**Visit note: driverless pallet stacker**

The customer is a specialist maker of handling equipment for machine shops. It sells through dealers, who set up and service the trucks with hand tools. The end users can't spare people to ferry turned parts between machines, floor positions and low racking. They want a slim driverless fork truck that finds its way without wires or tape in the floor. Volume is 200 a year.

What it must do:
- Carry and lift 1,500 kg, centred 600 mm ahead of the fork heel and up to 50 mm off centre.
- Take their steel pallet, 1,130 mm long and 1,000 mm wide, from its narrow end. Skids along both sides leave an opening 860 mm wide and 104 mm high, with nothing across the bottom.
- Set that pallet on a shelf 2,400 mm above the floor, within 35 s of leaving the floor.
- Pass doorways 2,400 mm high and be no wider than the pallet.
- Take up no more than 650 mm behind the fork heel, and turn empty within a radius of 1,250 mm.
- Weigh no more than 950 kg empty, for upper floors.
- Reach 4 km/h on the long runs.
- Work an 8 hour shift on 24 V, with six full laden lifts an hour and a third of the time spent driving. It charges itself at existing 100 A docks, whose contacts meet its left flank 240 mm above the floor.
- Work indoors on level concrete, among people, to ISO 3691-4.
- Let a dealer's fitter change the battery and the drive tyre on site.

The maker has a general fabrication and machine shop with paint and electronics assembly. Its regular suppliers cover castings, forgings, mouldings, extrusions, rubber, gears, springs, heat treatment and circuit boards.

---

**What holds the load up**

The load hangs 600 mm beyond the fork heel, and I have 650 mm of truck behind it. A counterbalanced truck with its front wheels right at the heel would need at least 1,500 × 600 / 650 = 1,385 kg just to balance, against a limit of 950 kg. So the truck needs legs under the load. Legs outside the pallet would make it wider than 1,000 mm, so they go between the skids, with the forks nesting over them.

That makes the 104 mm opening the tightest size on the truck. From the floor up I have 20 mm of clearance, a leg 50.8 mm high, 11 mm of air and a fork top of 7.94 mm. The lowered forks are 90 mm high, with 14 mm to spare. Each fork is an upside-down channel, 185 mm wide, with sides 19 mm thick that pass the leg with 6.8 mm on each side. The load roller is 85 mm in diameter and stands higher than the fork top's underside, so the fork has a window over it.

At the heel each fork carries 7.36 kN × 600 mm on a section modulus of 39.9 cm³, or 110 MPa. With the load 50 mm off centre this is about 130 MPa, well inside S355.

**How long the legs are**

The rollers stand 785 mm ahead of the body's front face and the steered wheel 152 mm behind it, a wheelbase of 937 mm. The tail then sweeps a radius of 1,130 mm about the rollers. The load's centre lies at 867 mm, 82 mm beyond the rollers. Rollers under the load's centre would give 1,210 mm, which still passes. Rollers 82 mm beyond it would give 1,290 mm, which doesn't. I take the short legs for their small sweep and pay for them in speed.

I estimate the truck at 800 kg, with its centre of mass 55 mm ahead of the body's face. The rear wheels then keep (800 × 730 − 1,500 × 82) / 937 = 490 kg. Each load roller carries about 905 kg, or just under 1,050 kg with the load off centre, against a rating of 1,200 kg. The leg bends over 625 mm from the toe of its knee, at 8.9 kN × 625 / 57.4 cm³ = 97 MPa. That toe is ground out together with its weld.

At full lift, with the load's centre 600 mm above the forks, about 0.075 g would tip the truck forwards. The safety controller therefore sets three speeds:
- 1.25 m/s body first, with the fork tops under 400 mm. Braking then presses the rear wheels down.
- 0.3 m/s forks first, or steered beyond 10°.
- 0.15 m/s with the fork tops above 400 mm. Brake and rolling drag come to 0.09 g on paper, but the brake works through a rear wheel, which slips before it can lift, and drag alone is 0.02 g. To go over, the laden truck's centre of mass must first rise 7 mm. That takes a dead stop from √(2 × 9.81 × 0.007) = 0.37 m/s.

The brake has two circuits of 8 N m. One gives 8 × 21.9 / 0.115 = 1.5 kN, or 0.07 g laden, and stops the truck from 0.15 m/s in about 0.2 s, or up to 0.4 s where the wheel slips under a raised load. The second follows after 1 s. Both at once would brake the empty truck hard enough to rear it.

**Lifting through a 2.4 m doorway**

A single mast would need guides about 3.1 m up to serve the shelf. Two stages close to 2,165 mm. The inner mast rises 1,400 mm, and two leaf chains double that to 2,800 mm at the forks.

Nobody has to see through the mast, so one cylinder stands in its middle. Two at the sides would double the seals and hoses. The cylinder must push twice the load and carriage plus the inner mast, about 33 kN. A 56 mm bore gives 35.7 kN at 145 bar. The 40 mm rod, 1,430 mm out, buckles at about 125 kN if pinned at both ends. Each chain carries 8 kN of its 66 kN.

The pump's 7.7 l/min raises the forks at 104 mm/s. Trapped oil holds the load, and a burst valve in the cylinder's port covers a torn hose.

The rollers are 560 to 565 mm apart. The load alone puts 14.7 kN × 0.80 / 0.565 / 2 = 10.4 kN on each carriage roller, which is rated at 35 kN static. An inner rail is a channel 101.6 mm deep with a flat welded along its front. Beside the upper roller stub's hole it bears about 115 MPa, or 150 MPa with the load off centre. The rear flat can only begin above that roller, because the two would meet.

**A drive in a shallow body**

The body is under 290 mm deep, so things are stacked. The drive wheel turns ±90° under a 25.4 mm shelf, its gearbox's neck passes through the shelf to an upright motor, and the battery lies above. The power pack and the electrical panel fill the bays beside the mast, and the navigation and safety controllers lie under the console.

The motor's 7.1 N m becomes 145 N m at the wheel, or 1.26 kN. Rolling at 2% of 2,300 kg takes 0.45 kN. Two sprung castors steady the tail.

Swivelling the tyre on the spot takes roughly 0.7 × 5.2 kN × 19 mm = 69 N m. A 0.64 N m servo through 50:1 and a 4:1 ring gear gives 110 N m. A crossed roller bearing takes the wheel's load and its tilting moment in one ring.

**Making 200 a year**

At this volume I cut and weld plate. A cast chassis would need large patterns and as much machining again. Chassis and outer mast are one weldment, and the inner mast and the carriage are two more. The shapes follow from that: flat outlines, threads tapped straight into the plate, and stock thicknesses. The rails are sawn from channel, and their tracks are masked before painting. The covers are 1.5 mm sheet rolled to the body's large corners. Induction hardening is kept for the sheaves and the steering gears. Wheels, bearings, gearboxes, hydraulics and electronics are bought, except for one circuit board of our own.

**Leads that move**

The motor, brake and encoder turn with the wheel. Their leads leave a cleat near the steering axis in free loops. One cable serves the forks. It runs over a pulley beside the chain sheaves, and a sprung sleeve on the carriage takes up the chains' stretch. The pressure hose bends at 90 mm, where its least radius is 85 mm.

The navigation lidar sits at 2,115 mm on the fixed mast and looks out over people and goods. Three safety scanners watch the rear, the flanks and the floor under the forks.

**Assembly and service**

The weldments are coated first. The chassis then takes its load rollers, castors, scanners and battery. The drive unit goes in from below and its motor from behind. The cylinder follows, then the inner mast with its carriage, lowered in from above. Chains, hydraulics, panel, console and covers come last.

The 60 kg battery slides out at the rear on acetal strips, at about 120 N, once the cover and the battery's leads, screws and stop are off. For a new tyre the cover comes off, the truck is jacked and the wheel steered across. A key then reaches the wheel's screws through a notch in the skirt.

**Check against the brief**

- 1,500 kg at 600 mm: met for static strength, at about 150 MPa or less in forks, legs and rails, and about 180 MPa where the carriage's cheeks meet the cross plate, just over half the yield stress. Weld fatigue at 48 lifts a shift must be worked out before release. Stability depends on the speed limits and is to be tested.
- Pallet opening: met, forks 90 mm high and 737 mm over the outside.
- Shelf at 2,400 mm: height met, the pallet's feet reach 2,786 mm. The 35 s aren't shown: the lift takes about 24 s and driving in 1,130 mm at 0.15 m/s about 8.5 s, which leaves 2.5 s to line up and set down. The full sequence must be worked out, and a faster pump chosen if it runs over. The legs need free floor for 580 mm under the shelf; the buyer must be asked whether the racking leaves it.
- Doorway and width: met, 2,165 mm closed, 2,320 mm with the fork tops at 400 mm, and 820 mm wide over the contact edge.
- Behind the heel: met, 577 of 650 mm. Turning radius: met, 1,130 of 1,250 mm.
- Mass: about 800 kg by estimate, to be weighed.
- 4 km/h: met at 4.5 km/h, but only body first with the forks low.
- 8 hours: six lifts an hour (150 W), driving (235 W) and electronics (about 115 W) average 500 W. That uses 4.0 of 4.4 kWh, so the margin is thin and is to be tested. Ageing cells will use it up, so charging during the shift or a larger battery must be settled with the buyer.
- Docking: fit not shown. The contacts, rated 100 A, lie on the left flank at 218 and 262 mm, either side of 240 mm, and 10 mm behind the contact edge's face. We still need the docks' pole positions and reach from the buyer.
- No wires or tape: provided for by the lidar, to be tried among real machines.
- ISO 3691-4: missed so far, and otherwise to be tested. The fork scanner sees under a load only once the fork tops reach 260 mm, so the safety controller must bar driving forks first below that (a rule the model lacks), except on the last stretch into a pallet on the floor. There the lowered cross plate stands in the scanner's view, and how people are kept clear must be worked out before release. The model doesn't have the means for it yet.
- Battery and tyre on site: provided for, to be tried on the first truck.

The oil is also tight: the tank gives 3.8 litres and the cylinder takes 3.45. If the strainer draws air at full lift, the tank must grow.

design.py (build123d, millimetres) builds the pieces and their assembly, and ends with product, the parts list, where each made piece names the folder of its shop programs. Its other words: bodies: what moves as one, the first standing still; joins: how the copies of a body hold; joints: a tree, each at 0 in the pose drawn; stops: copies that meet at the end of a range; couples: gears, screws, belts and cables; rolls: how it runs on the floor; springs: their two ends; cables: drawn only; order: each copy with the way it comes from, and how far; show: about six seconds of the product at work; along: threaded on before the wire is fixed; carries: the load of its use; yearly: how many are made in a year; spec: the ratings, loads, sizes and flows of such a product; drives: what moves each axis; tools: tool points with their payload; unit: two parts of one bought reducer or screw. Part 1 of 5:

FILE: design.py
"""Slim driverless pallet stacker for 1500 kg. +x points to the fork tips, +y to the left; x = 0 is the body's front face."""

import math

from build123d import *


SIDES = (-1, 1)  # right, left
UP, DOWN, FORE, AFT, LEFT, RIGHT = (0, 0, 1), (0, 0, -1), (1, 0, 0), (-1, 0, 0), (0, 1, 0), (0, -1, 0)
CUT = Mode.SUBTRACT
PITCH = {3: 0.5, 4: 0.7, 5: 0.8, 6: 1, 8: 1.25, 10: 1.5, 12: 1.75, 16: 2}
CLEAR = {3: 3.4, 4: 4.5, 5: 5.5, 6: 6.6, 8: 9, 10: 11, 12: 13, 16: 17}
SUNK_HEAD = 2.24  # ISO 10642 head, in diameters
TAP_RUN = 3  # pitches drilled beyond a blind thread
CENTRE_DEEP = 3  # of a 60 degree centre hole
LEAD_IN = 0.5  # chamfer at the mouth of a fitting bore
EDGE_BREAK = 0.3  # of cut edges that a hand meets, brushed on at the bench; with edge=0 a piece is as cut

# Body
HALF, REAR, CORNER, TOP = 386, -286, 134, 1285  # the face that the covers lie on
CORNER_X, CORNER_Y = REAR + CORNER, HALF - CORNER
SKIN, SKIN_BEND, WALL = 1.52, 2, 7.94
INSIDE, INNER_CORNER, WALL_TOP = HALF - WALL, CORNER - WALL, TOP - SKIN
BASE_Z, BASE_T, BASE_Y, BASE_RELIEF = 152, 15.88, 118, 136
SKIRT_Z, SKIRT_TOP = 30, BASE_Z + BASE_T
ARCH_Y, ARCH_ANGLE = 95, 62
SLIT_Z, SLIT_TOP, FOOT_GUARD_BEND = 76, 92, 12  # the corner scanners look along the flanks under the contact edge
KEY_NOTCH = 30  # in the skirt, for a key to the wheel's screws when it is steered across
SHELF_Z, SHELF_T, TONGUE_X, TONGUE_Y = 328, 25.4, 58, 134
SHELF_TOP = SHELF_Z + SHELF_T
BULKHEAD_T, BULKHEAD_Y = 7.94, 246
GUARD_X, GUARD_T, GUARD_BEND, GUARD_FLAT, GUARD_ANGLE, GUARD_WING = -16, 9.53, 16, 62, 20, 143.4
GUARD_LEAD, GUARD_HOLE = (48, 205), 14  # the fork scanner's lead, along the left wing and up
TRAY_Z, TRAY_T, TRAY_BEND, TRAY_REAR, TRAY_Y, TRAY_RIM = 795, 4.76, 5, -276, 232, 45
SLIDE_W, SLIDE_T, SLIDE_L, SLIDE_SCREWS, SLIDE_SUNK = 38.1, 6.35, 190, 70, 0.5  # the battery slides on two strips
BATTERY_STOP_T, BATTERY_STOP_BEND, BATTERY_STOP_L, BATTERY_STOP_LEGS, BATTERY_STOP_SCREWS = 3.04, 3, 240, (26, 45), ((-262, -100), (-262, 100))
DECK_Z, DECK_T = 1100, 4.76
DECK_TOP = DECK_Z + DECK_T
BAND_Z, BAND_TOP, BAND_EASE = 1080, 1125, 3  # behind the seam of cover and console; its corners are a little rounder, so that the covers bear on the flats
LOOM_X, LOOM_Y, LOOM_HOLE, LOOM_TIE_X = -228, 274, 50, -185
VENT, VENT_PITCH, VENT_ROWS, VENT_Z = (70, 8), 18, 5, (250, 1215)
PUMP_VENT_Z, BAY_VENT_Y, BAY_VENT_Z = (900, 1030), 180, (520, 720)  # air for the motors and controllers

# Covers and console
LAP_X, LAP_SCREW_X = -134, -143
COVER_Z, COVER_TOP, COVER_NOTCH, COVER_ROUND = 126, 1105, (16, 20), 12
COVER_SCREW_Z, CONSOLE_SCREW_Z = (162, 620, 1091), (1120, 1260)
COVER_FOOT_SCREWS, COVER_HEAD_SCREWS, BAND_SCREWS = [[(s * y, z) for s in SIDES] for y, z in ((140, 146), (90, COVER_SCREW_Z[-1]), (90, 1117))]  # across the rear
CONSOLE_Z, SLOPE_Z, SLOPE_ANGLE = 1107, 1160, 47
SLOPE = Plane((REAR - SKIN, 0, SLOPE_Z), x_dir=RIGHT, z_dir=(-math.sin(math.radians(SLOPE_ANGLE)), 0, math.cos(math.radians(SLOPE_ANGLE))))
SCREEN, SCREEN_BODY, SCREEN_S, SCREEN_CLAMP = (270, 158, 5), (254, 140, 38), 86, (112, 40)
BUTTON_HOLE, STOP_AT, SWITCH_AT = 22.3, (285, 101), (190, 110)
LIGHT_Z, LIGHT_H, LIGHT_T, LIGHT_ANGLES, LIGHT_SLOT = 1138, 15, 5, (2, 68), 9
WINDOW, WINDOW_Y = (86, 20), 188
ANTENNA_AT = (-30, 290)
BUMPER_Z, BUMPER_H, BUMPER_D, CARRIER_T = 107, 30, 21, 3.04
BUMPER_SIDE_X, BUMPER_REAR_Y, BUMPER_LEAD_Y = (-125, -30), (-200, -50, 50, 200), 100

# Legs and passive wheels
LEG_W, LEG_H, LEG_Y, LEG_Z, LEG_BACK = 133.35, 50.8, 276, 20, -80
LEG_TOP = LEG_Z + LEG_H
NOSE = ((42, 0), (60, 16))  # from the axle and the leg's underside
ROLLER_X, ROLLER_D, ROLLER_W, ROLLER_CORE, AXLE_D, AXLE_PIN = 785, 85, 110, 65, 20, 4  # 910 kg on each at the rated load, 1050 with it 50 off centre
ROLLER_BEARING = (AXLE_D, 52, 15)
SLOT_W, SLOT_BACK, SLOT_R = ROLLER_W + 2.4, -50, 10
AXLE_PIN_Y = (LEG_W + SLOT_W) / 4
KNEE_T, KNEE_TOE, KNEE_TOP, KNEE_R = 12.7, 160, 185, 150
CASTOR_X, CASTOR_Y, CASTOR_D, CASTOR_TRAIL, CASTOR_HOLES, CASTOR_SPRING = -152, 220, 75, 25, (60, 80), 60
CASTOR_SHIMS = 2  # they press each castor's spring in by 3
CASTOR_H = BASE_Z - CASTOR_SHIMS * SKIN
SCANNER_W, SCANNER_H, SCANNER_BASE, SCANNER_PLANE, SCANNER_HOLES, SCANNER_PLUG = 80, 95, 36, 68, (64, 64), 18
SCANNER_X, SCANNER_Y = -209, 309
FORK_SCANNER_X, FORK_SCANNER_Z, FORK_SCANNER_T = 68, 150 + SCANNER_PLANE, 9.53  # it looks under the forks

# Mast, closed
MAST_UP, STROKE = 125, 1400
RAIL_W, RAIL_T = 44.45, 14.287
OUTER_X, OUTER_D, OUTER_Y, OUTER_TOP = -65, 114.3, 250, 2132
INNER_X, INNER_D, INNER_Y, INNER_Z, INNER_TOP = -36, 101.6, 204, 80, 2165
OUTER_MID, INNER_MID, BULKHEAD_X = OUTER_X + OUTER_D / 2, INNER_X + INNER_D / 2, OUTER_X - BULKHEAD_T
FLANGE_T, FLANGE_W, FLANGE_Z, FLANGE_TAPER = RAIL_T, 28.575, 735, 60  # the rear flats begin above the upper mast rollers
CROSSHEAD_T = 31.75
CROSSHEAD_Z = INNER_TOP - CROSSHEAD_T
TIE_T, TIE_Y, TIE_Z, TIE_TOP, TIE_TONGUE = 19.05, 256, 1970, 2143, 36
TIE_NOTCH = ((TIE_Y, 2010), (152, 2044), (152, 2072), (TIE_Y, 2112))
TIE_BACK = OUTER_X - TIE_T
LOWER_TIE_T, LOWER_TIE_Y, LOWER_TIE_Z, LOWER_TIE_H, ANCHOR_NOTCH = 9.53, 198, 366, 74, 30
MAST_ROLLER_Z, CARRIAGE_ROLLER_Z = (125, 685), (120, 685)  # 11.5 kN on each roller at the rated load
MAST_ROLLER_D, CARRIAGE_ROLLER_D, GUIDE_W = 85.2, 72.5, 24  # picked to the rails in steps of 0.5
STUB_D, STUB_L, STUB_COLLAR, STUB_SPIGOT, STUB_GROOVE = 35, 29.5, (44, 2), (21.9, 6), (33, 1.6)
STUB_SEAT, STUB_HOLE, PAD_D, PAD_PRESS, PAD_DEEP, PAD_PROUD = STUB_D + 0.02, 22, 20, 0.09, 9, 1.9
PAD_SHIM = (12, 18, 1)  # sets the side play after welding
BOX_X, BOX_Y, BOX_Z, BOX_FLANGE, BOX_SCREW_Y, BOX_SCREW_Z = -158, 55, 1982, 76, 67, (2002, 2130)
POST_W, POST_WALL, POST_Z, POST_TOP, POST_SCREW_Z = 38.1, 3, 1215, 1990, (1245, 1945)
POST_X, POST_PAD_H = TIE_BACK - POST_W / 2, 40
NAV_Z, NAV_SCREW_Y, NAV_PLANE = 2038, 20, 2115
NAV_SLOT, NAV_SLOT_X, NAV_POST, PANE_T, PANE_LAP = 20, -100, 8, 3, 8  # the lidar's slots in three sides of the box, behind a black pane
PANE_PLAY = 0.5  # on each side, for the box's coat and the elastic glue
TOP_SWITCH_Z = 1778  # it sees the lower tie over the last 60 of the stroke
LOW_SWITCH_AT, LOW_SWITCH_SUNK = (185, 415), 25
OUTLET_Z, WALL_HOLE = 1215, 25  # where the fork cable leaves the body, and the bulkhead's holes for grommets

# Lift
CYL_X, CYL_OD, CYL_BORE, ROD_D, CYL_L, CYL_BASE, CYL_GLAND = 13, 68, 56, 40, 1600, 45, 40
SPIGOT_HOLE, SPIGOT_L = 25, 28  # of the cylinder's foot and rod
BREATHER_D, BREATHER_RISE, BREATHER_SEAT = 3, 10, (8, 4)  # vents the rod side through a sintered filter sunk in the gland
HOSE_Y, HOSE_Z, HOSE_SLOT, HOSE_HOLE = 120, 385, 30, 36  # the hose's straight end passes the hole's grommet
HOSE_D, HOSE_BEND, HOSE_NUT, HOSE_FERRULE = 15, 90, (22, 19), (21, 32)  # DN8 to EN 857 2SC, least radius 85
PORT_D, PORT_PITCH, PORT_L, SWIVEL_L, CYL_PORT_Y, BURST_L = 16.7, 1.337, 12, 9.5, 40, 45  # G3/8
HOSE_REACH = HOSE_Y - CYL_PORT_Y - BURST_L - PORT_L + SWIVEL_L  # of its elbow
PACK_PORT, PACK_ELBOW = (-44, -56, 0), (24, 22)  # out of the manifold and down
HEAD_L, HEAD_W, HEAD_Z, HEAD_SCREW_X, HEAD_SET_Z = 63.5, 50.8, 1985, 18, 14
SHEAVE_Z, CHAIN_R, CHAIN_H, CHAIN_W, CHAIN_PITCH = 2069, 52, 15, 22, 15.875  # the crosshead, 5 above the rims, keeps chains and cable on
CHAIN_PITCHES, CHAIN_PLATE = 113, 2.45  # LH1044, laced 1-2-2-2-1, with an inner link at each end
SHEAVE_OD, SHEAVE_GROOVE, SHEAVE_CORNER, SHEAVE_BEARING, PIN_D, PIN_WASHER = 118, 26, 0.8, (25, 62, 17), 25, 2
SHEAVE_W, SHEAVE_SEAT, SHEAVE_LAND = 2 * SHEAVE_BEARING[2] + PIN_WASHER, SHEAVE_BEARING[1] - 0.02, 56  # the seat is N7
CHAIN_Y = HEAD_W / 2 + PIN_WASHER + SHEAVE_W / 2
PULLEY_Y, PULLEY_R, PULLEY_W, PULLEY_OD, PULLEY_GROOVE = 78, 56, 22, 120, 8
GLAND_X = 66  # both ends of the fork cable, from the cylinder's axis
PIN_SEAT, PIN_GROOVE, PIN_END = PIN_D + 0.015, (23.9, 1.3), 3
PIN_CLIP_Y = CHAIN_Y + SHEAVE_W / 2 + PIN_WASHER
PIN_GROOVES = (-PIN_CLIP_Y - PIN_GROOVE[1], PIN_CLIP_Y, PULLEY_Y + PULLEY_W / 2 + PIN_WASHER + 0.3)  # where each begins
BLOCK_Z, BLOCK_T, BLOCK_Y, BLOCK_SCREW_Y, BLOCK_SCREW_Z = 1872, 38.1, (-62, 94), 16, 14
LEDGE_W, LEDGE_T, LEDGE_H = 57.15, 12.7, 120
CAP_T, CAP_EAR, CAP_SCREW_Y, CAP_SPLIT, CAP_R = 15.88, 14, 52, 1, 44
ANCHOR_D, ANCHOR_THREAD, ANCHOR_SHANK, ANCHOR_HEAD, ANCHOR_L, ANCHOR_PIN, ANCHOR_EYE = 16, 96, 100, 25.4, 132, 6, 124
ANCHOR_FINGER, ANCHOR_SLOT, ANCHOR_SLOT_L, ANCHOR_COTTER, ANCHOR_COTTER_Z = 4.7, 5.2, 17, 4, 7  # two slots take the inner link's pairs of plates
CHAIN_PIN_L, CHAIN_PIN_END, CHAIN_COTTER = 30, 3.2, 1.6
HEIGHT_Y, HEIGHT_CASE, HEIGHT_HOLES, HEIGHT_LEAD_Y, WIRE_EYE_Z, WIRE_EYE = -90, (60, 88, 88), 76, -116, 620, 11
WALL_WAYS = ((HEIGHT_LEAD_Y, HOSE_Z), (PULLEY_Y, OUTLET_Z))  # height sensor's leads, fork cable

# Carriage, lowered
FORK_UP = 2 * MAST_UP
CROSS_X, CROSS_T, CROSS_Z, CROSS_MID_Z = 216, 50.8, 16, 28
CROSS_SHOULDER, CROSS_CROWN = (172, 147), (30, 257)
CHEEK_T = 19.05
CHEEK_Y = INNER_Y - RAIL_T - (OUTER_Y - RAIL_T - INNER_Y)  # the same stubs serve mast and carriage
CHEEK = ((-25, 70), (40, CROSS_MID_Z), (CROSS_X, CROSS_MID_Z), (CROSS_X, 135), (155, 205), (108, 480), (60, 580), (60, 715), (-25, 715))
BEAM_Z, BEAM_T, BEAM_X, BEAM_RELIEF = 448, 31.75, (48, 108), 50
# the studs stand so far through block and beam with new chains; their nuts take up 45 of wear
ANCHOR_OUT = (CHAIN_PITCHES * CHAIN_PITCH - math.pi * CHAIN_R + BLOCK_Z + BEAM_Z) / 2 + ANCHOR_EYE - SHEAVE_Z
WIRE_Y = CHEEK_T + WIRE_EYE - CHEEK_Y
TENSION_RANGE = [-10, 35]  # the fork cable's sleeve follows the chains' stretch and wear
TENSION_SPRING, TENSION_WIRE, TENSION_COILS, TENSION_FREE, TENSION_L = 22, 1.8, 12, 100, 70
SLEEVE_D, SLEEVE_GUIDE, SLEEVE_FLANGE, SLEEVE_BORE, SLEEVE_GROOVE, SLEEVE_HOLE = 12, 16, (25, 14), 8, (11.5, 1.1), 12.3
SLEEVE_CLIP_Z, SLEEVE_TAP, SLEEVE_CORE = TENSION_L + BEAM_T - TENSION_RANGE[0], (12, 1.5, 10), 15
FORK_L, FORK_W, FORK_TOP, FORK_TOP_T, FORK_SIDE_T = 1150, 185, 90, 7.94, 19.05
FORK_ROOT_Z, FORK_TIP_Z, FORK_NOSE, FORK_NOSE_T, FORK_EYE_Z = 22, 53, 36, 9.53, 69
FORK_BEVEL, FORK_EDGE = 15, 2  # the tip's top face falls at that angle to that thickness
FORK_TIP, FORK_UNDER = CROSS_X + CROSS_T + FORK_L, FORK_TOP - FORK_TOP_T
CAMERA_NOTCH, CAMERA_SCREW = (112, 70), (40, 88)
PALLET_SWITCH_AT, PALLET_SWITCH_SUNK, JUNCTION_AT, JUNCTION_HOLES = (-30, 128), CROSS_T - 4, (70, 140), 100  # the switch's lens lies behind the heel
FORK_WINDOW = (52, ROLLER_W + 6, 6)  # over the load roller
CLIP_X, CLIP_Y, CLIP_REACH, CLIP_EYE, CLIP_T = (130, 400, 680, 940), 53, 9, 5, 0.5  # the tip sensor's lead lies between the roller and the side's weld
CHEEK_LEAD, CHEEK_HOLE = (185, FORK_UNDER - CLIP_EYE / 2), 14

# Drive and steering
STEER_X, WHEEL_D, WHEEL_W, WHEEL_PCD = -152, 230, 75, 78
AXLE_Z = WHEEL_D / 2
HELICAL, BEVEL, LAYSHAFT_Y = 62 / 17, 42 / 7, 69  # 21.9 : 1 in all
MODULE, RING_TEETH, PINION_TEETH, BACKLASH, GEARHEAD_RATIO = 3, 84, 21, 0.15, 50
RING_Z, RING_W, RING_BOSS, PINION_W, PINION_HUB, ROOT_R = 283, 18, (166, 2), 20, (28, 8), 1.3
PINION_L = PINION_W + PINION_HUB[1]
PINION_Y, PINION_Z = -MODULE * (RING_TEETH + PINION_TEETH) / 2, RING_Z - 1
SLEW_BORE, SLEW_OD, SLEW_W, SLEW_TRACK, SLEW_INNER_PCD, SLEW_OUTER_PCD = 115, 240, 28, 178, 139, 217
SLEW_Z = RING_Z + RING_W + RING_BOSS[1]
SLEW_SEAT, SLEW_RELIEF, NECK_HOLE = SLEW_Z + SLEW_W - SHELF_Z, 186, 160
NECK_Z, VANE_T, VANE_D, VANE_ARM, VANE_PCD, MOTOR_PILOT = 368, 9.53, 154, (104, 30), 96, 60
MOTOR_Z, MOTOR_D, MOTOR_L, MOTOR_PCD, MOTOR_SHAFT = NECK_Z + VANE_T, 118, 235, 138, 20
MOTOR_KEY_Z = (-29, MOTOR_L + 10)
BRAKE_Z, BRAKE_D, BRAKE_L, BRAKE_PCD = MOTOR_Z + MOTOR_L, 128, 48.4, 112
ENCODER_PLATE_T, ENCODER_HOLES, ENCODER_SOCKETS = 3.04, 70, (-9, 9)
ENCODER_SET_Z, ENCODER_FLAT = 36, MOTOR_SHAFT / 2 - 0.5
ENCODER_Z = BRAKE_Z + BRAKE_L + ENCODER_PLATE_T
LUG_X, LUG_Y, LUG_W, LUG_H, LUG_T, LUG_EYE = STEER_X + 20, 95, 26, 40, 9.53, 20
GEARHEAD_Z, GEARHEAD_PILOT, GEARHEAD_PCD, GEARHEAD_SHAFT, GEARHEAD_KEY, GEARHEAD_KEY_L = 315, 40, 52, 14, (5, 2.3), 25
CUP_D, CUP_BORE, CUP_FLANGE, CUP_FLOOR, CUP_PCD = 72, 62, (100, 8), 6, 86
STEERING_SOCKETS = ((0, 170), (9, 208), (-9, 208))  # motor, and both channels of its encoder

# Supply and electrics
BAY_Y = 315
BATTERY, BATTERY_X, BATTERY_HOLES = (190, 450, 260), -175, (140, 400)
BATTERY_POLES, BATTERY_SOCKET, BATTERY_POLE_Z = (-10, 45), -62, 215  # plus, minus
CLEAT_Y, CLEAT_HOLES, CLEAT_H = -17, 100, 21  # it lies across the truck, with the middle phase on the steering axis
CLEAT_WAYS = ((-32, 9), (-17, 9), (-2, 9), (13, 5), (26, 5), (37, 5))  # to the right of its middle, diameter
CLEAT_LANES = (70, 58, 46, 38, 32, 26)  # each lead comes up to the cleat so far ahead of the steering axis
LOOP_BEND = 5  # of the steering loops, in diameters
PACK_X, PACK_Z, PACK_HOLES, PACK_TIES, TANK_DEEP = -76, 775, 82, 123, 415
CHARGE_X, CHARGE_Z, CHARGE_HOLES, CHARGE_POLES = -72, 240, 100, 44
PANEL_W, PANEL_Z, PANEL_TOP, PANEL_T = 122, 368, 1072, 6.35
PANEL = Plane((-WALL - PANEL_T, -BAY_Y, 0), x_dir=RIGHT, z_dir=AFT)
PANEL_FIXINGS = [(u, z) for u in (-46, 46) for z in (PANEL_Z + 12, PANEL_TOP - 12)]
CONTROLLER_AT, CONTROLLER_HOLES = (0, 492), (100, 172)
SERVO_DRIVE_AT, CONVERTER_AT, SMALL_UNIT_HOLES = (0, 640), (0, 1000), 104
BRANCH_AT = (0, 701)
STUD_L, STUD_SEAT, SWITCHGEAR_H = 24, 5, 62
LINK_L, LINK_W, LINK_T = 60, 19.05, 6.35  # between its holes, as between those of an ANL fuse
CONTACTORS_AT, CONTACTOR_HOLES = ((LINK_L / 2, 775), (-LINK_L / 2, 775)), 86  # main, pump
CONTACTOR_STUDS, FUSE_STUDS = [(6, 20), (6, -20)], [(6, 32), (6, -32)]
FUSE_AT, ISOLATOR_AT = [(u, z + CONTACTOR_STUDS[0][1] + LINK_L - FUSE_STUDS[1][1]) for u, z in reversed(CONTACTORS_AT)]
FUSE_HOLES, ISOLATOR_HOLE = 108, 32
COMPUTER_AT, COMPUTER_HOLES = (-160, 130), (110, 176)
SAFETY_AT, SAFETY_HOLES = (-78, -BAY_Y), 104
SOUNDER_AT, SOUNDER_HOLES = (-66, BAY_Y), 84
BOARD_AT, BOARD, BOARD_HOLES, BOARD_LIFT = (-165, -125), (160, 90, 1.6), (150, 80), 10
BOARD_PLUG_PITCH, BOARD_PLUG_FIRST, BOARD_PLUG_ROW = 16, 13, 37
OBSTACLE_X, OBSTACLE_HOLES = -244, 70  # its screws


def circle_of(count, pcd, first=0):
    """Points on a bolt circle."""
    return [(pcd / 2 * math.cos(math.radians(first + 360 * k / count)), pcd / 2 * math.sin(math.radians(first + 360 * k / count))) for k in range(count)]


def corners_of(at, apart):
    """Four points of a rectangular hole pattern."""
    return [(at[0] + i * apart[0] / 2, at[1] + j * apart[1] / 2) for i in SIDES for j in SIDES]


def pair_of(at, du=0, dv=0):
    """Two points, du and dv apart, about a middle."""
    return [(at[0] + s * du / 2, at[1] + s * dv / 2) for s in SIDES]


RING_SCREWS, CUP_SCREWS = circle_of(8, SLEW_INNER_PCD, 22.5), circle_of(3, CUP_PCD, 60)
SLIDES_AT = pair_of((BATTERY_X, 0), dv=BATTERY_HOLES[1])
SLIDE_FIXINGS = [p for at in SLIDES_AT for p in pair_of(at, du=SLIDE_SCREWS)]
PANEL_UNIT_HOLES = [
    *corners_of(CONTROLLER_AT, CONTROLLER_HOLES), *pair_of(SERVO_DRIVE_AT, du=SMALL_UNIT_HOLES), *pair_of(CONVERTER_AT, du=SMALL_UNIT_HOLES),
    *[p for at in CONTACTORS_AT for p in pair_of(at, dv=CONTACTOR_HOLES)], *pair_of(FUSE_AT, dv=FUSE_HOLES), *pair_of(ISOLATOR_AT, dv=FUSE_HOLES),
    *pair_of(BRANCH_AT, du=SMALL_UNIT_HOLES)]
DECK_UNIT_HOLES = [
    *corners_of(COMPUTER_AT, COMPUTER_HOLES), *pair_of(SAFETY_AT, du=SAFETY_HOLES), *pair_of(SOUNDER_AT, dv=SOUNDER_HOLES),
    *[p for s in SIDES for p in pair_of((OBSTACLE_X, s * WINDOW_Y), dv=OBSTACLE_HOLES)]]
BOARD_SCREWS = [*corners_of((0, 0), BOARD_HOLES), *pair_of((0, 0), dv=BOARD_HOLES[1])]
BOARD_POSTS = [(BOARD_AT[0] - v, BOARD_AT[1] + u) for u, v in BOARD_SCREWS]
BOARD_PLUGS = {name: (math.copysign(BOARD_PLUG_FIRST + (abs(k - 3.5) - 0.5) * BOARD_PLUG_PITCH, k - 3.5), side * BOARD_PLUG_ROW) for side, row in (
    (1, ("supply", "pump contactor", "right light", "left light", "sounder", "valve", "battery bus", "computer bus")),
    (-1, ("drive bus", "height sensor", "right steering switch", "left steering switch", "low switch", "top switch", "pressure", "start switch"))) for k, name in enumerate(row)}


# Features, used inside a builder

def block(x0, x1, y0, y1, z0, z1, mode=Mode.ADD):
    with Locations(((x0 + x1) / 2, (y0 + y1) / 2, (z0 + z1) / 2)):
        Box(abs(x1 - x0), abs(y1 - y0), abs(z1 - z0), mode=mode)


def rod(d, start, way, length, mode=Mode.ADD):
    with Locations(Plane(start, z_dir=way)):
        Cylinder(d / 2, length, align=(Align.CENTER, Align.CENTER, Align.MIN), mode=mode)


def taper(d0, d1, start, way, length, mode=Mode.ADD):
    with Locations(Plane(start, z_dir=way)):
        Cone(d0 / 2, d1 / 2, length, align=(Align.CENTER, Align.CENTER, Align.MIN), mode=mode)


def drilled(d, start, way, depth):
    """A blind hole with the point of a 118 degree drill."""
    rod(d, start, way, depth, CUT)
    taper(d, 0, Vector(start) + Vector(way) * depth, way, d / 2 / math.tan(math.radians(59)), CUT)


def tapped(size, start, way, depth):
    """A blind coarse thread."""
    drilled(round(size - PITCH[size] + 0.01, 1), start, way, depth + TAP_RUN * PITCH[size])
    rod(size, start, way, depth, CUT)


def lead_in(d, start, way):
    taper(d + 2 * LEAD_IN, d - 2 * LEAD_IN, start, way, 2 * LEAD_IN, CUT)


def centre_hole(start, way):
    taper(2 * CENTRE_DEEP * math.tan(math.radians(30)), 0, start, way, CENTRE_DEEP, CUT)


def countersunk(size, start, way, depth, below=0):
    """For an ISO 10642 screw, whose head lies flush or so far below."""
    rod(CLEAR[size], start, way, depth, CUT)
    taper(SUNK_HEAD * size + 2 * below, 0, start, way, SUNK_HEAD * size / 2 + below, CUT)


def rims(faces):
    """The edges round these faces and their openings, without round holes and the edges that they share."""
    edges = [e for face in faces for e in face.edges() if not e.is_closed]
    return ShapeList(e for e in edges if sum(e.is_same(other) for other in edges) == 1)


def faces_toward(builder, *ways):
    """The largest flat face toward each way."""
    return [builder.faces().filter_by(GeomType.PLANE).filter_by(lambda f: f.normal_at().dot(Vector(way)) > 0.999).sort_by(SortBy.AREA)[-1] for way in ways]


def cut_edges(builder, *ways):
    """Both rims of a strip's cut faces, which look these ways."""
    return rims(builder.faces().filter_by(GeomType.PLANE).filter_by(lambda f: any(f.normal_at().dot(Vector(way)) > 0.999 for way in ways)))


def break_edges(edges, size):
    if size:
        chamfer(edges, size)


def patch(x0, x1, y0, y1, mode=Mode.ADD):
    with Locations(((x0 + x1) / 2, (y0 + y1) / 2)):
        Rectangle(abs(x1 - x0), abs(y1 - y0), mode=mode)


def holes(d, points):
    with Locations(*points):
        Circle(d / 2, mode=CUT)


def vents(points):
    with Locations(*points):
        with GridLocations(1, VENT_PITCH, 1, VENT_ROWS):
            SlotOverall(*VENT, mode=CUT)


def mirrored(half):
    """A closed outline from its right half."""
    return [*half, *[(-u, v) for u, v in reversed(half)]]


# Sketches

def profile(*points):
    """The half section (radius, z) of a round piece."""
    with BuildSketch(Plane.XZ) as section:
        Polygon(*points, align=None)
    return section.sketch


def groove_section(groove, z):
    """A circlip's groove (diameter, width) that begins at z."""
    d, width = groove
    return profile((d / 2, z), (d, z), (d, z + width), (d / 2, z + width))


def hexagon(flats, z=0):
    with BuildSketch(Plane.XY.offset(z)) as section:
        RegularPolygon(flats / 2, 6, major_radius=False)
    return section.sketch


def plan(radius, front, wall=0, ease=0):
    """The body's outline from above with corners of that radius, as far as x = front; with wall, a band that lies on it. Ease rounds the corners further."""
    with BuildSketch() as outline:
        with Locations((CORNER_X + 400, 0)):
            RectangleRounded(800 + 2 * (radius + wall), 2 * (CORNER_Y + radius + wall), radius + ease + wall)
            if wall:
                RectangleRounded(800 + 2 * radius, 2 * (CORNER_Y + radius), radius + ease, mode=CUT)
        patch(front, 1000, -500, 500, CUT)
    return outline.sketch


def on_corner(side, angle, radius):
    """A point on a rear corner; the angle runs from 0 at the rear to 90 at the side."""
    return CORNER_X - radius * math.cos(math.radians(angle)), side * (CORNER_Y + radius * math.sin(math.radians(angle)))


def corner_arc(inner, outer, angles):
    """A ring segment about the origin that fits a rear corner; its middle points along -x."""
    half = math.radians(angles[1] - angles[0]) / 2
    with BuildSketch() as segment:
        Circle(outer)
        Circle(inner, mode=CUT)
        Polygon((0, 0), (-2 * outer, 2 * outer * math.tan(half)), (-2 * outer, -2 * outer * math.tan(half)), align=None, mode=Mode.INTERSECT)
    return segment.sketch


def at_light(side):
    return Location((CORNER_X, side * CORNER_Y, LIGHT_Z), (0, 0, -side * sum(LIGHT_ANGLES) / 2))


def castor_outline():
    with BuildSketch() as outline:
        RectangleRounded(CASTOR_HOLES[0] + 20, CASTOR_HOLES[1] + 20, 8)
        holes(CLEAR[8], corners_of((0, 0), CASTOR_HOLES))
    return outline.sketch


def scanner_holes(x, y, turn=0):
    with Locations(Location((x, y), turn)):
        holes(5, corners_of((0, 0), SCANNER_HOLES))
        holes(SCANNER_PLUG, [(0, 0)])


def on_wing(side, along, z):
    """A plane on the front of one of the wheel guard's wings, so far from its bend; the origin is the guard's."""
    out = Vector(FORE).rotate(Axis.Z, side * GUARD_ANGLE)
    wing = Vector(0, side, 0).rotate(Axis.Z, side * GUARD_ANGLE)
    return Plane(Vector(-GUARD_BEND, side * GUARD_FLAT, z - SKIRT_Z) + out * (GUARD_BEND + GUARD_T) + wing * along, x_dir=wing, z_dir=out)


def gear_outline(teeth):
    """Involute teeth of 20 degrees; the first points along +x."""
    pitch_r = MODULE * teeth / 2
    base, tip, root = pitch_r * math.cos(math.radians(20)), pitch_r + MODULE, pitch_r - 1.25 * MODULE
    involute = lambda r: math.tan(math.acos(min(base / r, 1))) - math.acos(min(base / r, 1))
    half = lambda r: (math.pi * MODULE / 2 - BACKLASH) / (2 * pitch_r) + involute(pitch_r) - involute(r)
    start = max(base, root)
    with BuildSketch() as outline:
        with BuildLine():
            for k in range(teeth):
                at = lambda r, way, ahead=0: (r * math.cos(2 * math.pi * (k + ahead) / teeth + way * half(r)), r * math.sin(2 * math.pi * (k + ahead) / teeth + way * half(r)))
                for way in SIDES:
                    ThreePointArc(*[at(r, way) for r in (start, (start + tip) / 2, tip)])
                    if start > root:
                        Line(at(root, way), at(start, way))
                ThreePointArc(at(tip, -1), at(tip, 0), at(tip, 1))
                ThreePointArc(at(root, 1), at(root, 0, 0.5), at(root, -1, 1))
        make_face()
        fillet(outline.vertices().filter_by(lambda v: abs(v.center().length - root) < 0.01), ROOT_R)
    return outline.sketch


# Chassis: one MAG weldment with the outer mast; legs, knees and rails have 8 mm fillets. It is hoisted by the top tie's notches and jacked under the skirt

def make_leg(edge=EDGE_BREAK):
    """The origin lies on the underside, below the roller's axle."""
    with BuildPart() as leg:
        with BuildSketch(Plane.XZ):
            Polygon((LEG_BACK - ROLLER_X, 0), *NOSE, (NOSE[1][0], LEG_H), (LEG_BACK - ROLLER_X, LEG_H), align=None)
        extrude(amount=LEG_W / 2, both=True)
        with BuildSketch():
            with Locations((SLOT_BACK + 100, 0)):
                RectangleRounded(200, SLOT_W, SLOT_R)
        extrude(amount=LEG_H, mode=CUT)
        nose = leg.edges().filter_by(Plane.XZ).filter_by_position(Axis.X, NOSE[0][0], NOSE[1][0] + 1)
        break_edges([*rims(faces_toward(leg, UP, DOWN)), *nose], edge)
        rod(AXLE_D, (0, -LEG_W / 2, ROLLER_D / 2 - LEG_Z), LEFT, LEG_W, CUT)
        lead_in(AXLE_D, (0, LEG_W / 2, ROLLER_D / 2 - LEG_Z), RIGHT)
        rod(AXLE_PIN, (0, AXLE_PIN_Y, 0), UP, LEG_H, CUT)  # spring pin
    return leg.part


def make_knee():
    """Ties the leg to the outer rail's web and carries the base plate. Its toe and the weld round it are ground out into the leg, which bears 100 MPa there."""
    step, top = BASE_Z - LEG_TOP, KNEE_TOP - LEG_TOP
    with BuildPart() as knee:
        with BuildSketch(Plane.XZ):
            with BuildLine():
                edge = Polyline((40, top), (0, top), (0, step), (LEG_BACK, step), (LEG_BACK, 0), (KNEE_TOE, 0), (KNEE_TOE, 3))
                RadiusArc(edge @ 1, edge @ 0, KNEE_R)
            make_face()
            holes(8, [(0, step)])  # clears the front plate's edge
        extrude(amount=KNEE_T / 2, both=True)
    return knee.part


def make_base_plate():
    """The left one; the right one is the same plate turned over."""
    with BuildPart() as plate:
        with BuildSketch():
            add(plan(INNER_CORNER, -WALL))
            patch(REAR, 0, -HALF, BASE_Y, CUT)
            patch(OUTER_X, 0, 0, OUTER_Y, CUT)
            patch(OUTER_X - 5, 0, 0, OUTER_Y - RAIL_W, CUT)  # clear of the wheel guard
            holes(2 * BASE_RELIEF, [(STEER_X, 0)])
            holes(8, corners_of((CASTOR_X, CASTOR_Y), CASTOR_HOLES))
            scanner_holes(SCANNER_X, SCANNER_Y, 45)
        extrude(amount=BASE_T)
    return plate.part


def make_skirt(edge=EDGE_BREAK):
    with BuildPart() as skirt:
        extrude(plan(INNER_CORNER, CORNER_X, WALL), SKIRT_TOP - SKIRT_Z)
        for side in SIDES:  # arches for the scanners and castors
            block(REAR, CORNER_X, side * ARCH_Y, side * HALF, 0, SLIT_TOP - SKIRT_Z, CUT)
        break_edges(cut_edges(skirt, DOWN, LEFT, RIGHT).filter_by(lambda e: e.length > WALL + 1), edge)
        with BuildSketch(Plane.YZ.offset(REAR)):
            with Locations((0, -SKIRT_Z)):
                with Locations(*[(y, BUMPER_Z) for y in BUMPER_REAR_Y], *COVER_FOOT_SCREWS):
                    Circle(5 / 2)
                with Locations((BUMPER_LEAD_Y, BUMPER_Z)):
                    Circle(10 / 2)
                with Locations((0, AXLE_Z + WHEEL_PCD / 2 + KEY_NOTCH / 2)):
                    SlotCenterToCenter(KEY_NOTCH, KEY_NOTCH, rotation=90)
        extrude(amount=WALL, mode=CUT)
    return skirt.part


def make_foot_guard(edge=EDGE_BREAK):
    """Carries the flank on below the scanners' slit, and is held by the leg alone, so that no post stands in their field. The right one is the left turned over."""
    with BuildPart() as guard:
        with BuildSketch() as section:
            add(plan(INNER_CORNER, 0, WALL))
            patch(-WALL, 0, LEG_Y + LEG_W / 2, HALF)
            Polygon(on_corner(1, 0, 0), (CORNER, CORNER_Y), (CORNER, 2 * HALF), on_corner(1, ARCH_ANGLE, HALF), align=None, mode=Mode.INTERSECT)
            fillet(section.vertices().sort_by_distance((-WALL, INSIDE, 0))[0], FOOT_GUARD_BEND)
            fillet(section.vertices().sort_by_distance((0, HALF, 0))[0], FOOT_GUARD_BEND + WALL)
        extrude(amount=(SLIT_Z - SKIRT_Z) / 2, both=True)
        break_edges(cut_edges(guard, UP, DOWN), edge)
    return guard.part


def side_plate(charging, edge):
    with BuildPart() as plate:
        with BuildSketch(Plane.XZ):
            patch(CORNER_X, 0, SLIT_TOP, WALL_TOP)
            holes(5, [(LAP_SCREW_X, z) for z in COVER_SCREW_Z + CONSOLE_SCREW_Z] + [(x, BUMPER_Z) for x in BUMPER_SIDE_X])
            if charging:
                holes(5, pair_of((CHARGE_X, CHARGE_Z), dv=CHARGE_HOLES))
                holes(22, pair_of((CHARGE_X, CHARGE_Z), dv=CHARGE_POLES))
        extrude(amount=WALL / 2, both=True)
        break_edges(rims(faces_toward(plate, LEFT if charging else RIGHT)), edge)
    return plate.part


def make_right_side_plate(edge=EDGE_BREAK):
    return side_plate(charging=False, edge=edge)


def make_left_side_plate(edge=EDGE_BREAK):
    return side_plate(charging=True, edge=edge)


def front_plate(side, hole, points, vent_z, edge, handle=None):
    """Closes the bay beside the mast; the origin lies on the floor, under the bay's middle."""
    with BuildPart() as plate:
        with BuildSketch(Plane.YZ):
            patch(side * (OUTER_Y - BAY_Y), side * (INSIDE - BAY_Y), BASE_Z, WALL_TOP)
            vents([(0, z) for z in vent_z])
            holes(hole, points)
            if handle:
                holes(ISOLATOR_HOLE, [handle])
        extrude(amount=-WALL)
        break_edges(rims(faces_toward(plate, FORE)), edge)
    return plate.part


def make_right_front_plate(edge=EDGE_BREAK):
    return front_plate(-1, 5, PANEL_FIXINGS, VENT_Z, edge, (-ISOLATOR_AT[0], ISOLATOR_AT[1]))


def make_left_front_plate(edge=EDGE_BREAK):
    return front_plate(1, CLEAR[10], pair_of((0, PACK_Z), du=PACK_HOLES), VENT_Z + PUMP_VENT_Z, edge)


def make_drive_shelf():
    """Carries the steering bearing and, on its tongue, the cylinder. The origin lies on the steering axis."""
    with BuildPart() as shelf:
        with BuildSketch():
            with Locations((-STEER_X, 0)):
                add(plan(INNER_CORNER, -WALL, ease=BAND_EASE))
            patch(OUTER_X - STEER_X, -STEER_X, -OUTER_Y, OUTER_Y, CUT)
            patch(0, TONGUE_X - STEER_X, -TONGUE_Y, TONGUE_Y)
            holes(NECK_HOLE, [(0, 0)])
            holes(CLEAR[10], circle_of(6, SLEW_OUTER_PCD))
            holes(CUP_D, [(0, PINION_Y)])
            holes(6, [(x, PINION_Y + y) for x, y in CUP_SCREWS] + pair_of((CYL_X - STEER_X, HEIGHT_Y), du=HEIGHT_HOLES))
            holes(SPIGOT_HOLE, [(CYL_X - STEER_X, 0)])
            holes(LOOM_HOLE, pair_of((LOOM_X - STEER_X, 0), dv=2 * LOOM_Y))
            holes(CLEAR[6], pair_of((LOOM_TIE_X - STEER_X, 0), dv=2 * LOOM_Y))  # for the looms' ties
        extrude(amount=SHELF_T)
        rod(SLEW_OD + 0.05, (0, 0, 0), UP, SLEW_SEAT, CUT)  # pilot of the bearing's outer ring
        rod(SLEW_RELIEF, (0, 0, 0), UP, SLEW_SEAT + 1, CUT)  # clear of its inner ring
        lead_in(SLEW_OD + 0.05, (0, 0, 0), UP)
    return shelf.part


def make_bulkhead():
    with BuildPart() as plate:
        with BuildSketch(Plane.YZ):
            patch(-BULKHEAD_Y, BULKHEAD_Y, SHELF_TOP, WALL_TOP)
            holes(WALL_HOLE, WALL_WAYS)
            holes(HOSE_HOLE, [(HOSE_Y, HOSE_Z)])
            holes(12, [LOW_SWITCH_AT])
            vents([(side * BAY_VENT_Y, z) for side in SIDES for z in BAY_VENT_Z])
        extrude(amount=BULKHEAD_T)
    return plate.part


def make_wheel_guard(edge=EDGE_BREAK):
    """Ties the feet of the outer rails and closes the drive bay toward the forks; the origin lies on its back."""
    with BuildPart() as guard:
        block(0, GUARD_T, -GUARD_FLAT, GUARD_FLAT, 0, SHELF_Z - SKIRT_Z)
        for side, end in zip(SIDES, (guard.faces().sort_by(Axis.Y)[0], guard.faces().sort_by(Axis.Y)[-1])):
            revolve(end, Axis((-GUARD_BEND, side * GUARD_FLAT, 0), (0, 0, side)), GUARD_ANGLE)
            wing = Vector(0, side, 0).rotate(Axis.Z, side * GUARD_ANGLE)
            extrude(guard.faces().filter_by(lambda f: f.normal_at().dot(wing) > 0.999)[0], GUARD_WING)
        break_edges(cut_edges(guard, DOWN), edge)
        with BuildSketch(on_wing(1, *GUARD_LEAD)):
            Circle(GUARD_HOLE / 2)
        extrude(amount=-GUARD_T, mode=CUT)
    return guard.part


def make_scanner_shelf():
    """Stands out from the wheel guard; the fork scanner hangs under it."""
    half = SCANNER_W / 2 + 4
    with BuildPart() as shelf:
        with BuildSketch() as outline:
            patch(GUARD_X + GUARD_T, FORK_SCANNER_X + half, -half, half)
            fillet(outline.vertices().group_by(Axis.X)[-1], 10)
            scanner_holes(FORK_SCANNER_X, 0)
            holes(20, [(CYL_X, 0)])  # a key reaches the cylinder's foot screw
        extrude(amount=FORK_SCANNER_T)
    return shelf.part


def make_stop_lug():
    """Hard stop of the steering, tapped M12 x 1 for its limit switch."""
    with BuildPart() as lug:
        with BuildSketch(Plane.YZ) as outline:
            patch(-LUG_W / 2, LUG_W / 2, 0, LUG_H)
            fillet(outline.vertices().group_by(Axis.Y)[-1], 5)
            holes(12, [(0, LUG_EYE)])
        extrude(amount=LUG_T)
    return lug.part


def make_battery_tray():
    with BuildPart() as tray:
        with BuildSketch(Plane.YZ.offset(TRAY_REAR)) as section:
            patch(-TRAY_Y - TRAY_T, TRAY_Y + TRAY_T, 0, TRAY_RIM)
            patch(-TRAY_Y, TRAY_Y, TRAY_T, TRAY_RIM, CUT)
            fillet(section.vertices().group_by(Axis.Y)[1], TRAY_BEND)
            fillet(section.vertices().group_by(Axis.Y)[0], TRAY_BEND + TRAY_T)
        extrude(amount=BULKHEAD_X - TRAY_REAR)
        for x, y in corners_of((BATTERY_X, 0), BATTERY_HOLES):
            rod(CLEAR[8], (x, y, 0), UP, TRAY_T, CUT)
        for x, y in pair_of((STEER_X, CLEAT_Y), dv=CLEAT_HOLES):
            rod(4, (x, y, 0), UP, TRAY_T, CUT)
        for d, points in ((5, SLIDE_FIXINGS), (6, BATTERY_STOP_SCREWS)):
            for x, y in points:
                rod(d, (x, y, 0), UP, TRAY_T, CUT)
    return tray.part


def make_battery_slide():
    """The battery is drawn out over two of these with 120 N."""
    with BuildPart() as slide:
        block(-SLIDE_L / 2, SLIDE_L / 2, -SLIDE_W / 2, SLIDE_W / 2, 0, SLIDE_T)
        with Locations(*pair_of((0, 0), du=BATTERY_HOLES[0])):
            Hole(CLEAR[8] / 2)
        for x, y in pair_of((0, 0), du=SLIDE_SCREWS):
            countersunk(5, (x, y, SLIDE_T), DOWN, SLIDE_T, SLIDE_SUNK)
    return slide.part


def make_battery_stop():
    """Keeps the loosened battery on its tray until a trolley stands behind it; the origin lies on the tray's underside."""
    back, (foot, high) = TRAY_REAR - BATTERY_STOP_BEND, BATTERY_STOP_LEGS
    with BuildPart() as stop:
        with BuildSketch(Plane.XZ) as section:
            patch(back - BATTERY_STOP_T, TRAY_REAR + foot, -BATTERY_STOP_T, high)
            patch(back, 0, 0, high, CUT)
            fillet(section.vertices().sort_by_distance((back, 0, 0))[0], BATTERY_STOP_BEND)
            fillet(section.vertices().group_by(Axis.Y)[0].sort_by(Axis.X)[0], BATTERY_STOP_BEND + BATTERY_STOP_T)
        extrude(amount=BATTERY_STOP_L / 2, both=True)
        for x, y in BATTERY_STOP_SCREWS:
            rod(CLEAR[6], (x, y, 0), DOWN, BATTERY_STOP_T, CUT)
    return stop.part


def make_top_deck():
    with BuildPart() as deck:
        with BuildSketch():
            add(plan(INNER_CORNER, -WALL, ease=BAND_EASE))
            patch(BULKHEAD_X, 0, -OUTER_Y, OUTER_Y, CUT)
            holes(LOOM_HOLE, pair_of((LOOM_X, 0), dv=2 * LOOM_Y))
            holes(4, DECK_UNIT_HOLES)
            holes(3, BOARD_POSTS)
        extrude(amount=DECK_T)
    return deck.part


def make_cover_rail():
    """Backs the covers: one lies round the top deck and one round the drive shelf."""
    with BuildPart() as rail:
        extrude(plan(INNER_CORNER, CORNER_X, WALL, BAND_EASE), BAND_TOP - BAND_Z)
        for y, z in COVER_HEAD_SCREWS + BAND_SCREWS:
            rod(5, (REAR, y, z - BAND_Z), FORE, WALL, CUT)
    return rail.part


def channel(depth):
    """Rail section: its back lies on y = 0 and it opens toward +y."""
    with BuildSketch() as section:
        patch(-depth / 2, depth / 2, 0, RAIL_W)
        patch(RAIL_T - depth / 2, depth / 2 - RAIL_T, RAIL_T, RAIL_W, CUT)
    return section.sketch


def make_outer_rail(edge=EDGE_BREAK):
    with BuildPart() as rail:
        extrude(channel(OUTER_D), OUTER_TOP - LEG_TOP)
        break_edges(cut_edges(rail, UP), edge)
    return rail.part


def make_top_tie(edge=EDGE_BREAK):
    with BuildPart() as tie:
        with BuildSketch(Plane.YZ):
            Polygon(*mirrored([(TIE_TONGUE, BLOCK_Z - 8), (TIE_TONGUE, TIE_Z), (TIE_Y, TIE_Z), *TIE_NOTCH, (TIE_Y, TIE_TOP)]), align=None)
            holes(5, [(s * BOX_SCREW_Y, z) for s in SIDES for z in BOX_SCREW_Z] + pair_of((0, NAV_Z), du=2 * NAV_SCREW_Y))
            holes(6, [(0, POST_SCREW_Z[1])])
        extrude(amount=TIE_T)
        break_edges(rims(faces_toward(tie, FORE, AFT)), edge)
        for side in SIDES:
            countersunk(12, (0, side * BLOCK_SCREW_Y, BLOCK_Z + BLOCK_SCREW_Z), FORE, TIE_T)
    return tie.part


def make_anchor_ledge():
    """Welded to the top tie with 6 mm fillets on three sides. The anchor block bears on its lower end with the chains' 16 kN, and the screws only keep it from tipping."""
    with BuildPart() as ledge:
        block(0, LEDGE_T, -LEDGE_W / 2, LEDGE_W / 2, 0, LEDGE_H)
    return ledge.part


def make_post_pad():
    with BuildPart() as pad:
        block(0, TIE_T - BULKHEAD_T, -POST_W / 2, POST_W / 2, -POST_PAD_H / 2, POST_PAD_H / 2)
        rod(6, (0, 0, 0), FORE, TIE_T - BULKHEAD_T, CUT)
    return pad.part


def make_castor_shim():
    with BuildPart() as shim:
        extrude(castor_outline(), SKIN)
    return shim.part


def make_roller_axle():
    with BuildPart() as axle:
        Cylinder((AXLE_D - 0.02) / 2, LEG_W)
        chamfer(axle.edges().filter_by(GeomType.CIRCLE), 0.5)
        rod(AXLE_PIN, (-AXLE_D, 0, AXLE_PIN_Y), FORE, 2 * AXLE_D, CUT)
        centre_hole((0, 0, LEG_W / 2), DOWN)
    return axle.part


# Inner mast and lift

def inner_rail(side):
    with BuildPart() as rail:
        extrude(channel(INNER_D), CROSSHEAD_Z - INNER_Z)
        for z in MAST_ROLLER_Z:
            rod(STUB_HOLE, (side * (INNER_MID - OUTER_MID), 0, z - INNER_Z), LEFT, RAIL_T, CUT)
    return rail.part


def make_right_inner_rail():
    return inner_rail(-1)


def make_left_inner_rail():
    return inner_rail(1)


def make_rail_flange():
    """The rear flat. Its lower end runs out toward the rail, at -y, and is ground into it with its weld: the rail bears 100 MPa there."""
    w = FLANGE_W / 2
    with BuildPart() as flange:
        with BuildSketch(Plane.YZ):
            Polygon((-w, 0), (w, FLANGE_W * math.tan(math.radians(FLANGE_TAPER))), (w, CROSSHEAD_Z - FLANGE_Z), (-w, CROSSHEAD_Z - FLANGE_Z), align=None)
        extrude(amount=FLANGE_T / 2, both=True)
    return flange.part


def make_front_flange():
    """Runs in front of the outer rail, down past both mast rollers."""
    with BuildPart() as flange:
        with BuildSketch():
            Rectangle(FLANGE_T, FLANGE_W)
        extrude(amount=CROSSHEAD_Z - INNER_Z)
    return flange.part


def make_crosshead(edge=EDGE_BREAK):
    """The origin lies on its underside, over the cylinder."""
    with BuildPart() as bar:
        block(INNER_X - CYL_X, INNER_X + INNER_D - CYL_X, -INNER_Y - FLANGE_W, INNER_Y + FLANGE_W, 0, CROSSHEAD_T)
        break_edges(bar.edges(), edge)
        for side in SIDES:
            countersunk(10, (side * HEAD_SCREW_X, 0, CROSSHEAD_T), DOWN, CROSSHEAD_T)
    return bar.part


def make_lower_tie():
    with BuildPart() as tie:
        with BuildSketch(Plane.YZ):
            patch(-LOWER_TIE_Y, LOWER_TIE_Y, 0, LOWER_TIE_H)
            with Locations((HOSE_Y, 0), (HEIGHT_LEAD_Y, 0)):
                SlotOverall(2 * (HOSE_Z - LOWER_TIE_Z) + HOSE_SLOT, HOSE_SLOT, rotation=90, mode=CUT)  # it lifts off the hose and two leads
            with Locations(*pair_of((0, LOWER_TIE_H), du=2 * CHAIN_Y)):
                RectangleRounded(ANCHOR_NOTCH, 2 * ANCHOR_NOTCH, 6, mode=CUT)  # it clears the chain anchors when they are fully taken up
        extrude(amount=LOWER_TIE_T)
    return tie.part

def stub_outline():
    """(radius, z) from the free end to the spigot; the collar lies on the plate at z = 0."""
    r, groove = STUB_SEAT / 2, STUB_COLLAR[1] + GUIDE_W
    return [(r - 0.5, STUB_L), (r, STUB_L - 0.5), (r, groove + STUB_GROOVE[1]), (STUB_GROOVE[0] / 2, groove + STUB_GROOVE[1]), (STUB_GROOVE[0] / 2, groove), (r, groove),
            (r, STUB_COLLAR[1]), (STUB_COLLAR[0] / 2, STUB_COLLAR[1]), (STUB_COLLAR[0] / 2, 0), (STUB_SPIGOT[0] / 2, 0), (STUB_SPIGOT[0] / 2, 1 - STUB_SPIGOT[1]), (STUB_SPIGOT[0] / 2 - 1, -STUB_SPIGOT[1])]


def make_roller_stub():
    with BuildPart() as stub:
        revolve(profile((0, STUB_L), *stub_outline(), (0, -STUB_SPIGOT[1])))
        rod(PAD_D, (0, 0, STUB_L), DOWN, PAD_DEEP, CUT)
        lead_in(PAD_D, (0, 0, STUB_L), DOWN)
    return stub.part


def make_thrust_pad():
    """Sits in the stub's end and takes side thrust on the rail's web."""
    with BuildPart() as pad:
        rod(PAD_D + PAD_PRESS, (0, 0, 0), UP, PAD_DEEP - PAD_SHIM[2] + PAD_PROUD)  # pressed in; the web keeps it there
        chamfer(pad.edges().filter_by(GeomType.CIRCLE), 1)
    return pad.part


def make_sheave_head():
    """The origin lies on the shoulder of the cylinder's rod."""
    height = CROSSHEAD_Z - HEAD_Z
    with BuildPart() as head:
        block(-HEAD_L / 2, HEAD_L / 2, -HEAD_W / 2, HEAD_W / 2, 0, height)
        rod(PIN_D + 0.03, (0, -HEAD_W / 2, SHEAVE_Z - HEAD_Z), LEFT, HEAD_W, CUT)
        drilled(SPIGOT_HOLE, (0, 0, 0), UP, SPIGOT_L + 3)
        lead_in(PIN_D + 0.03, (0, HEAD_W / 2, SHEAVE_Z - HEAD_Z), RIGHT)
        lead_in(SPIGOT_HOLE, (0, 0, 0), UP)
        rod(8, (HEAD_L / 2, 0, HEAD_SET_Z), AFT, HEAD_L / 2, CUT)  # set screw
        for side in SIDES:
            tapped(10, (side * HEAD_SCREW_X, 0, height), DOWN, 22)
    return head.part


def make_sheave_pin():
    first, last = PIN_GROOVES[0] - PIN_END, PIN_GROOVES[-1] + PIN_GROOVE[1] + PIN_END
    with BuildPart() as pin:
        rod(PIN_SEAT, (0, 0, first), UP, last - first)
        chamfer(pin.edges().filter_by(GeomType.CIRCLE), 1)
        for z in PIN_GROOVES:
            revolve(groove_section(PIN_GROOVE, z), mode=CUT)
        centre_hole((0, 0, last), DOWN)
    return pin.part


def grooved_wheel(outside, width, bore, root, groove, land=None, corner=0):
    r, w, g = outside / 2, width / 2, groove / 2
    half = [(0.5 - w, bore / 2), (-w, bore / 2 + 0.5), (-w, r - 1), (1 - w, r), (-g, r), (-g, root / 2)]
    if land:  # between the outer rings of two bearings
        half = [(-PIN_WASHER / 2, land / 2), (-PIN_WASHER / 2, bore / 2), *half]
    with BuildPart() as wheel:
        revolve(profile(*[(v, u) for u, v in mirrored(half)]))
        if corner:
            fillet(wheel.edges().filter_by(GeomType.CIRCLE).filter_by(lambda e: abs(e.radius - root / 2) < 0.01), corner)
    return wheel.part


def make_sheave():
    return grooved_wheel(SHEAVE_OD, SHEAVE_W, SHEAVE_SEAT, 2 * CHAIN_R - CHAIN_H, SHEAVE_GROOVE, SHEAVE_LAND, SHEAVE_CORNER)


def make_cable_pulley():
    return grooved_wheel(PULLEY_OD, PULLEY_W, PIN_D + 0.2, 2 * PULLEY_R - 7, PULLEY_GROOVE)


def make_anchor_block():
    """Holds the fixed chain ends and steadies the cylinder, on whose axis the origin lies."""
    back = OUTER_X - CYL_X
    with BuildPart() as anchor:
        with BuildSketch():
            Polygon((back, BLOCK_Y[0]), (-CAP_SPLIT, BLOCK_Y[0]), (-CAP_SPLIT, -BLOCK_Y[0]), (-CHAIN_R, BLOCK_Y[1]), (back, BLOCK_Y[1]), align=None)
            holes(CYL_OD, [(0, 0)])
            holes(CLEAR[ANCHOR_D], pair_of((-CHAIN_R, 0), dv=2 * CHAIN_Y))
            holes(12, [(-GLAND_X, PULLEY_Y)])  # gland of the fork cable, M12 x 1.5
        extrude(amount=BLOCK_T)
        for side in SIDES:
            tapped(12, (back, side * BLOCK_SCREW_Y, BLOCK_SCREW_Z), FORE, 24)
            tapped(8, (-CAP_SPLIT, side * CAP_SCREW_Y, BLOCK_T / 2), AFT, 18)
    return anchor.part


def make_cylinder_cap():
    with BuildPart() as cap:
        with BuildSketch():
            Circle(CAP_R)
            patch(0, CAP_SPLIT + CAP_EAR, BLOCK_Y[0], -BLOCK_Y[0])
            patch(-CYL_OD, CAP_SPLIT, -CYL_OD, CYL_OD, CUT)
            holes(CYL_OD, [(0, 0)])
        extrude(amount=CAP_T / 2, both=True)
        for side in SIDES:
            rod(CLEAR[8], (CAP_SPLIT, side * CAP_SCREW_Y, 0), FORE, CAP_EAR, CUT)
    return cap.part
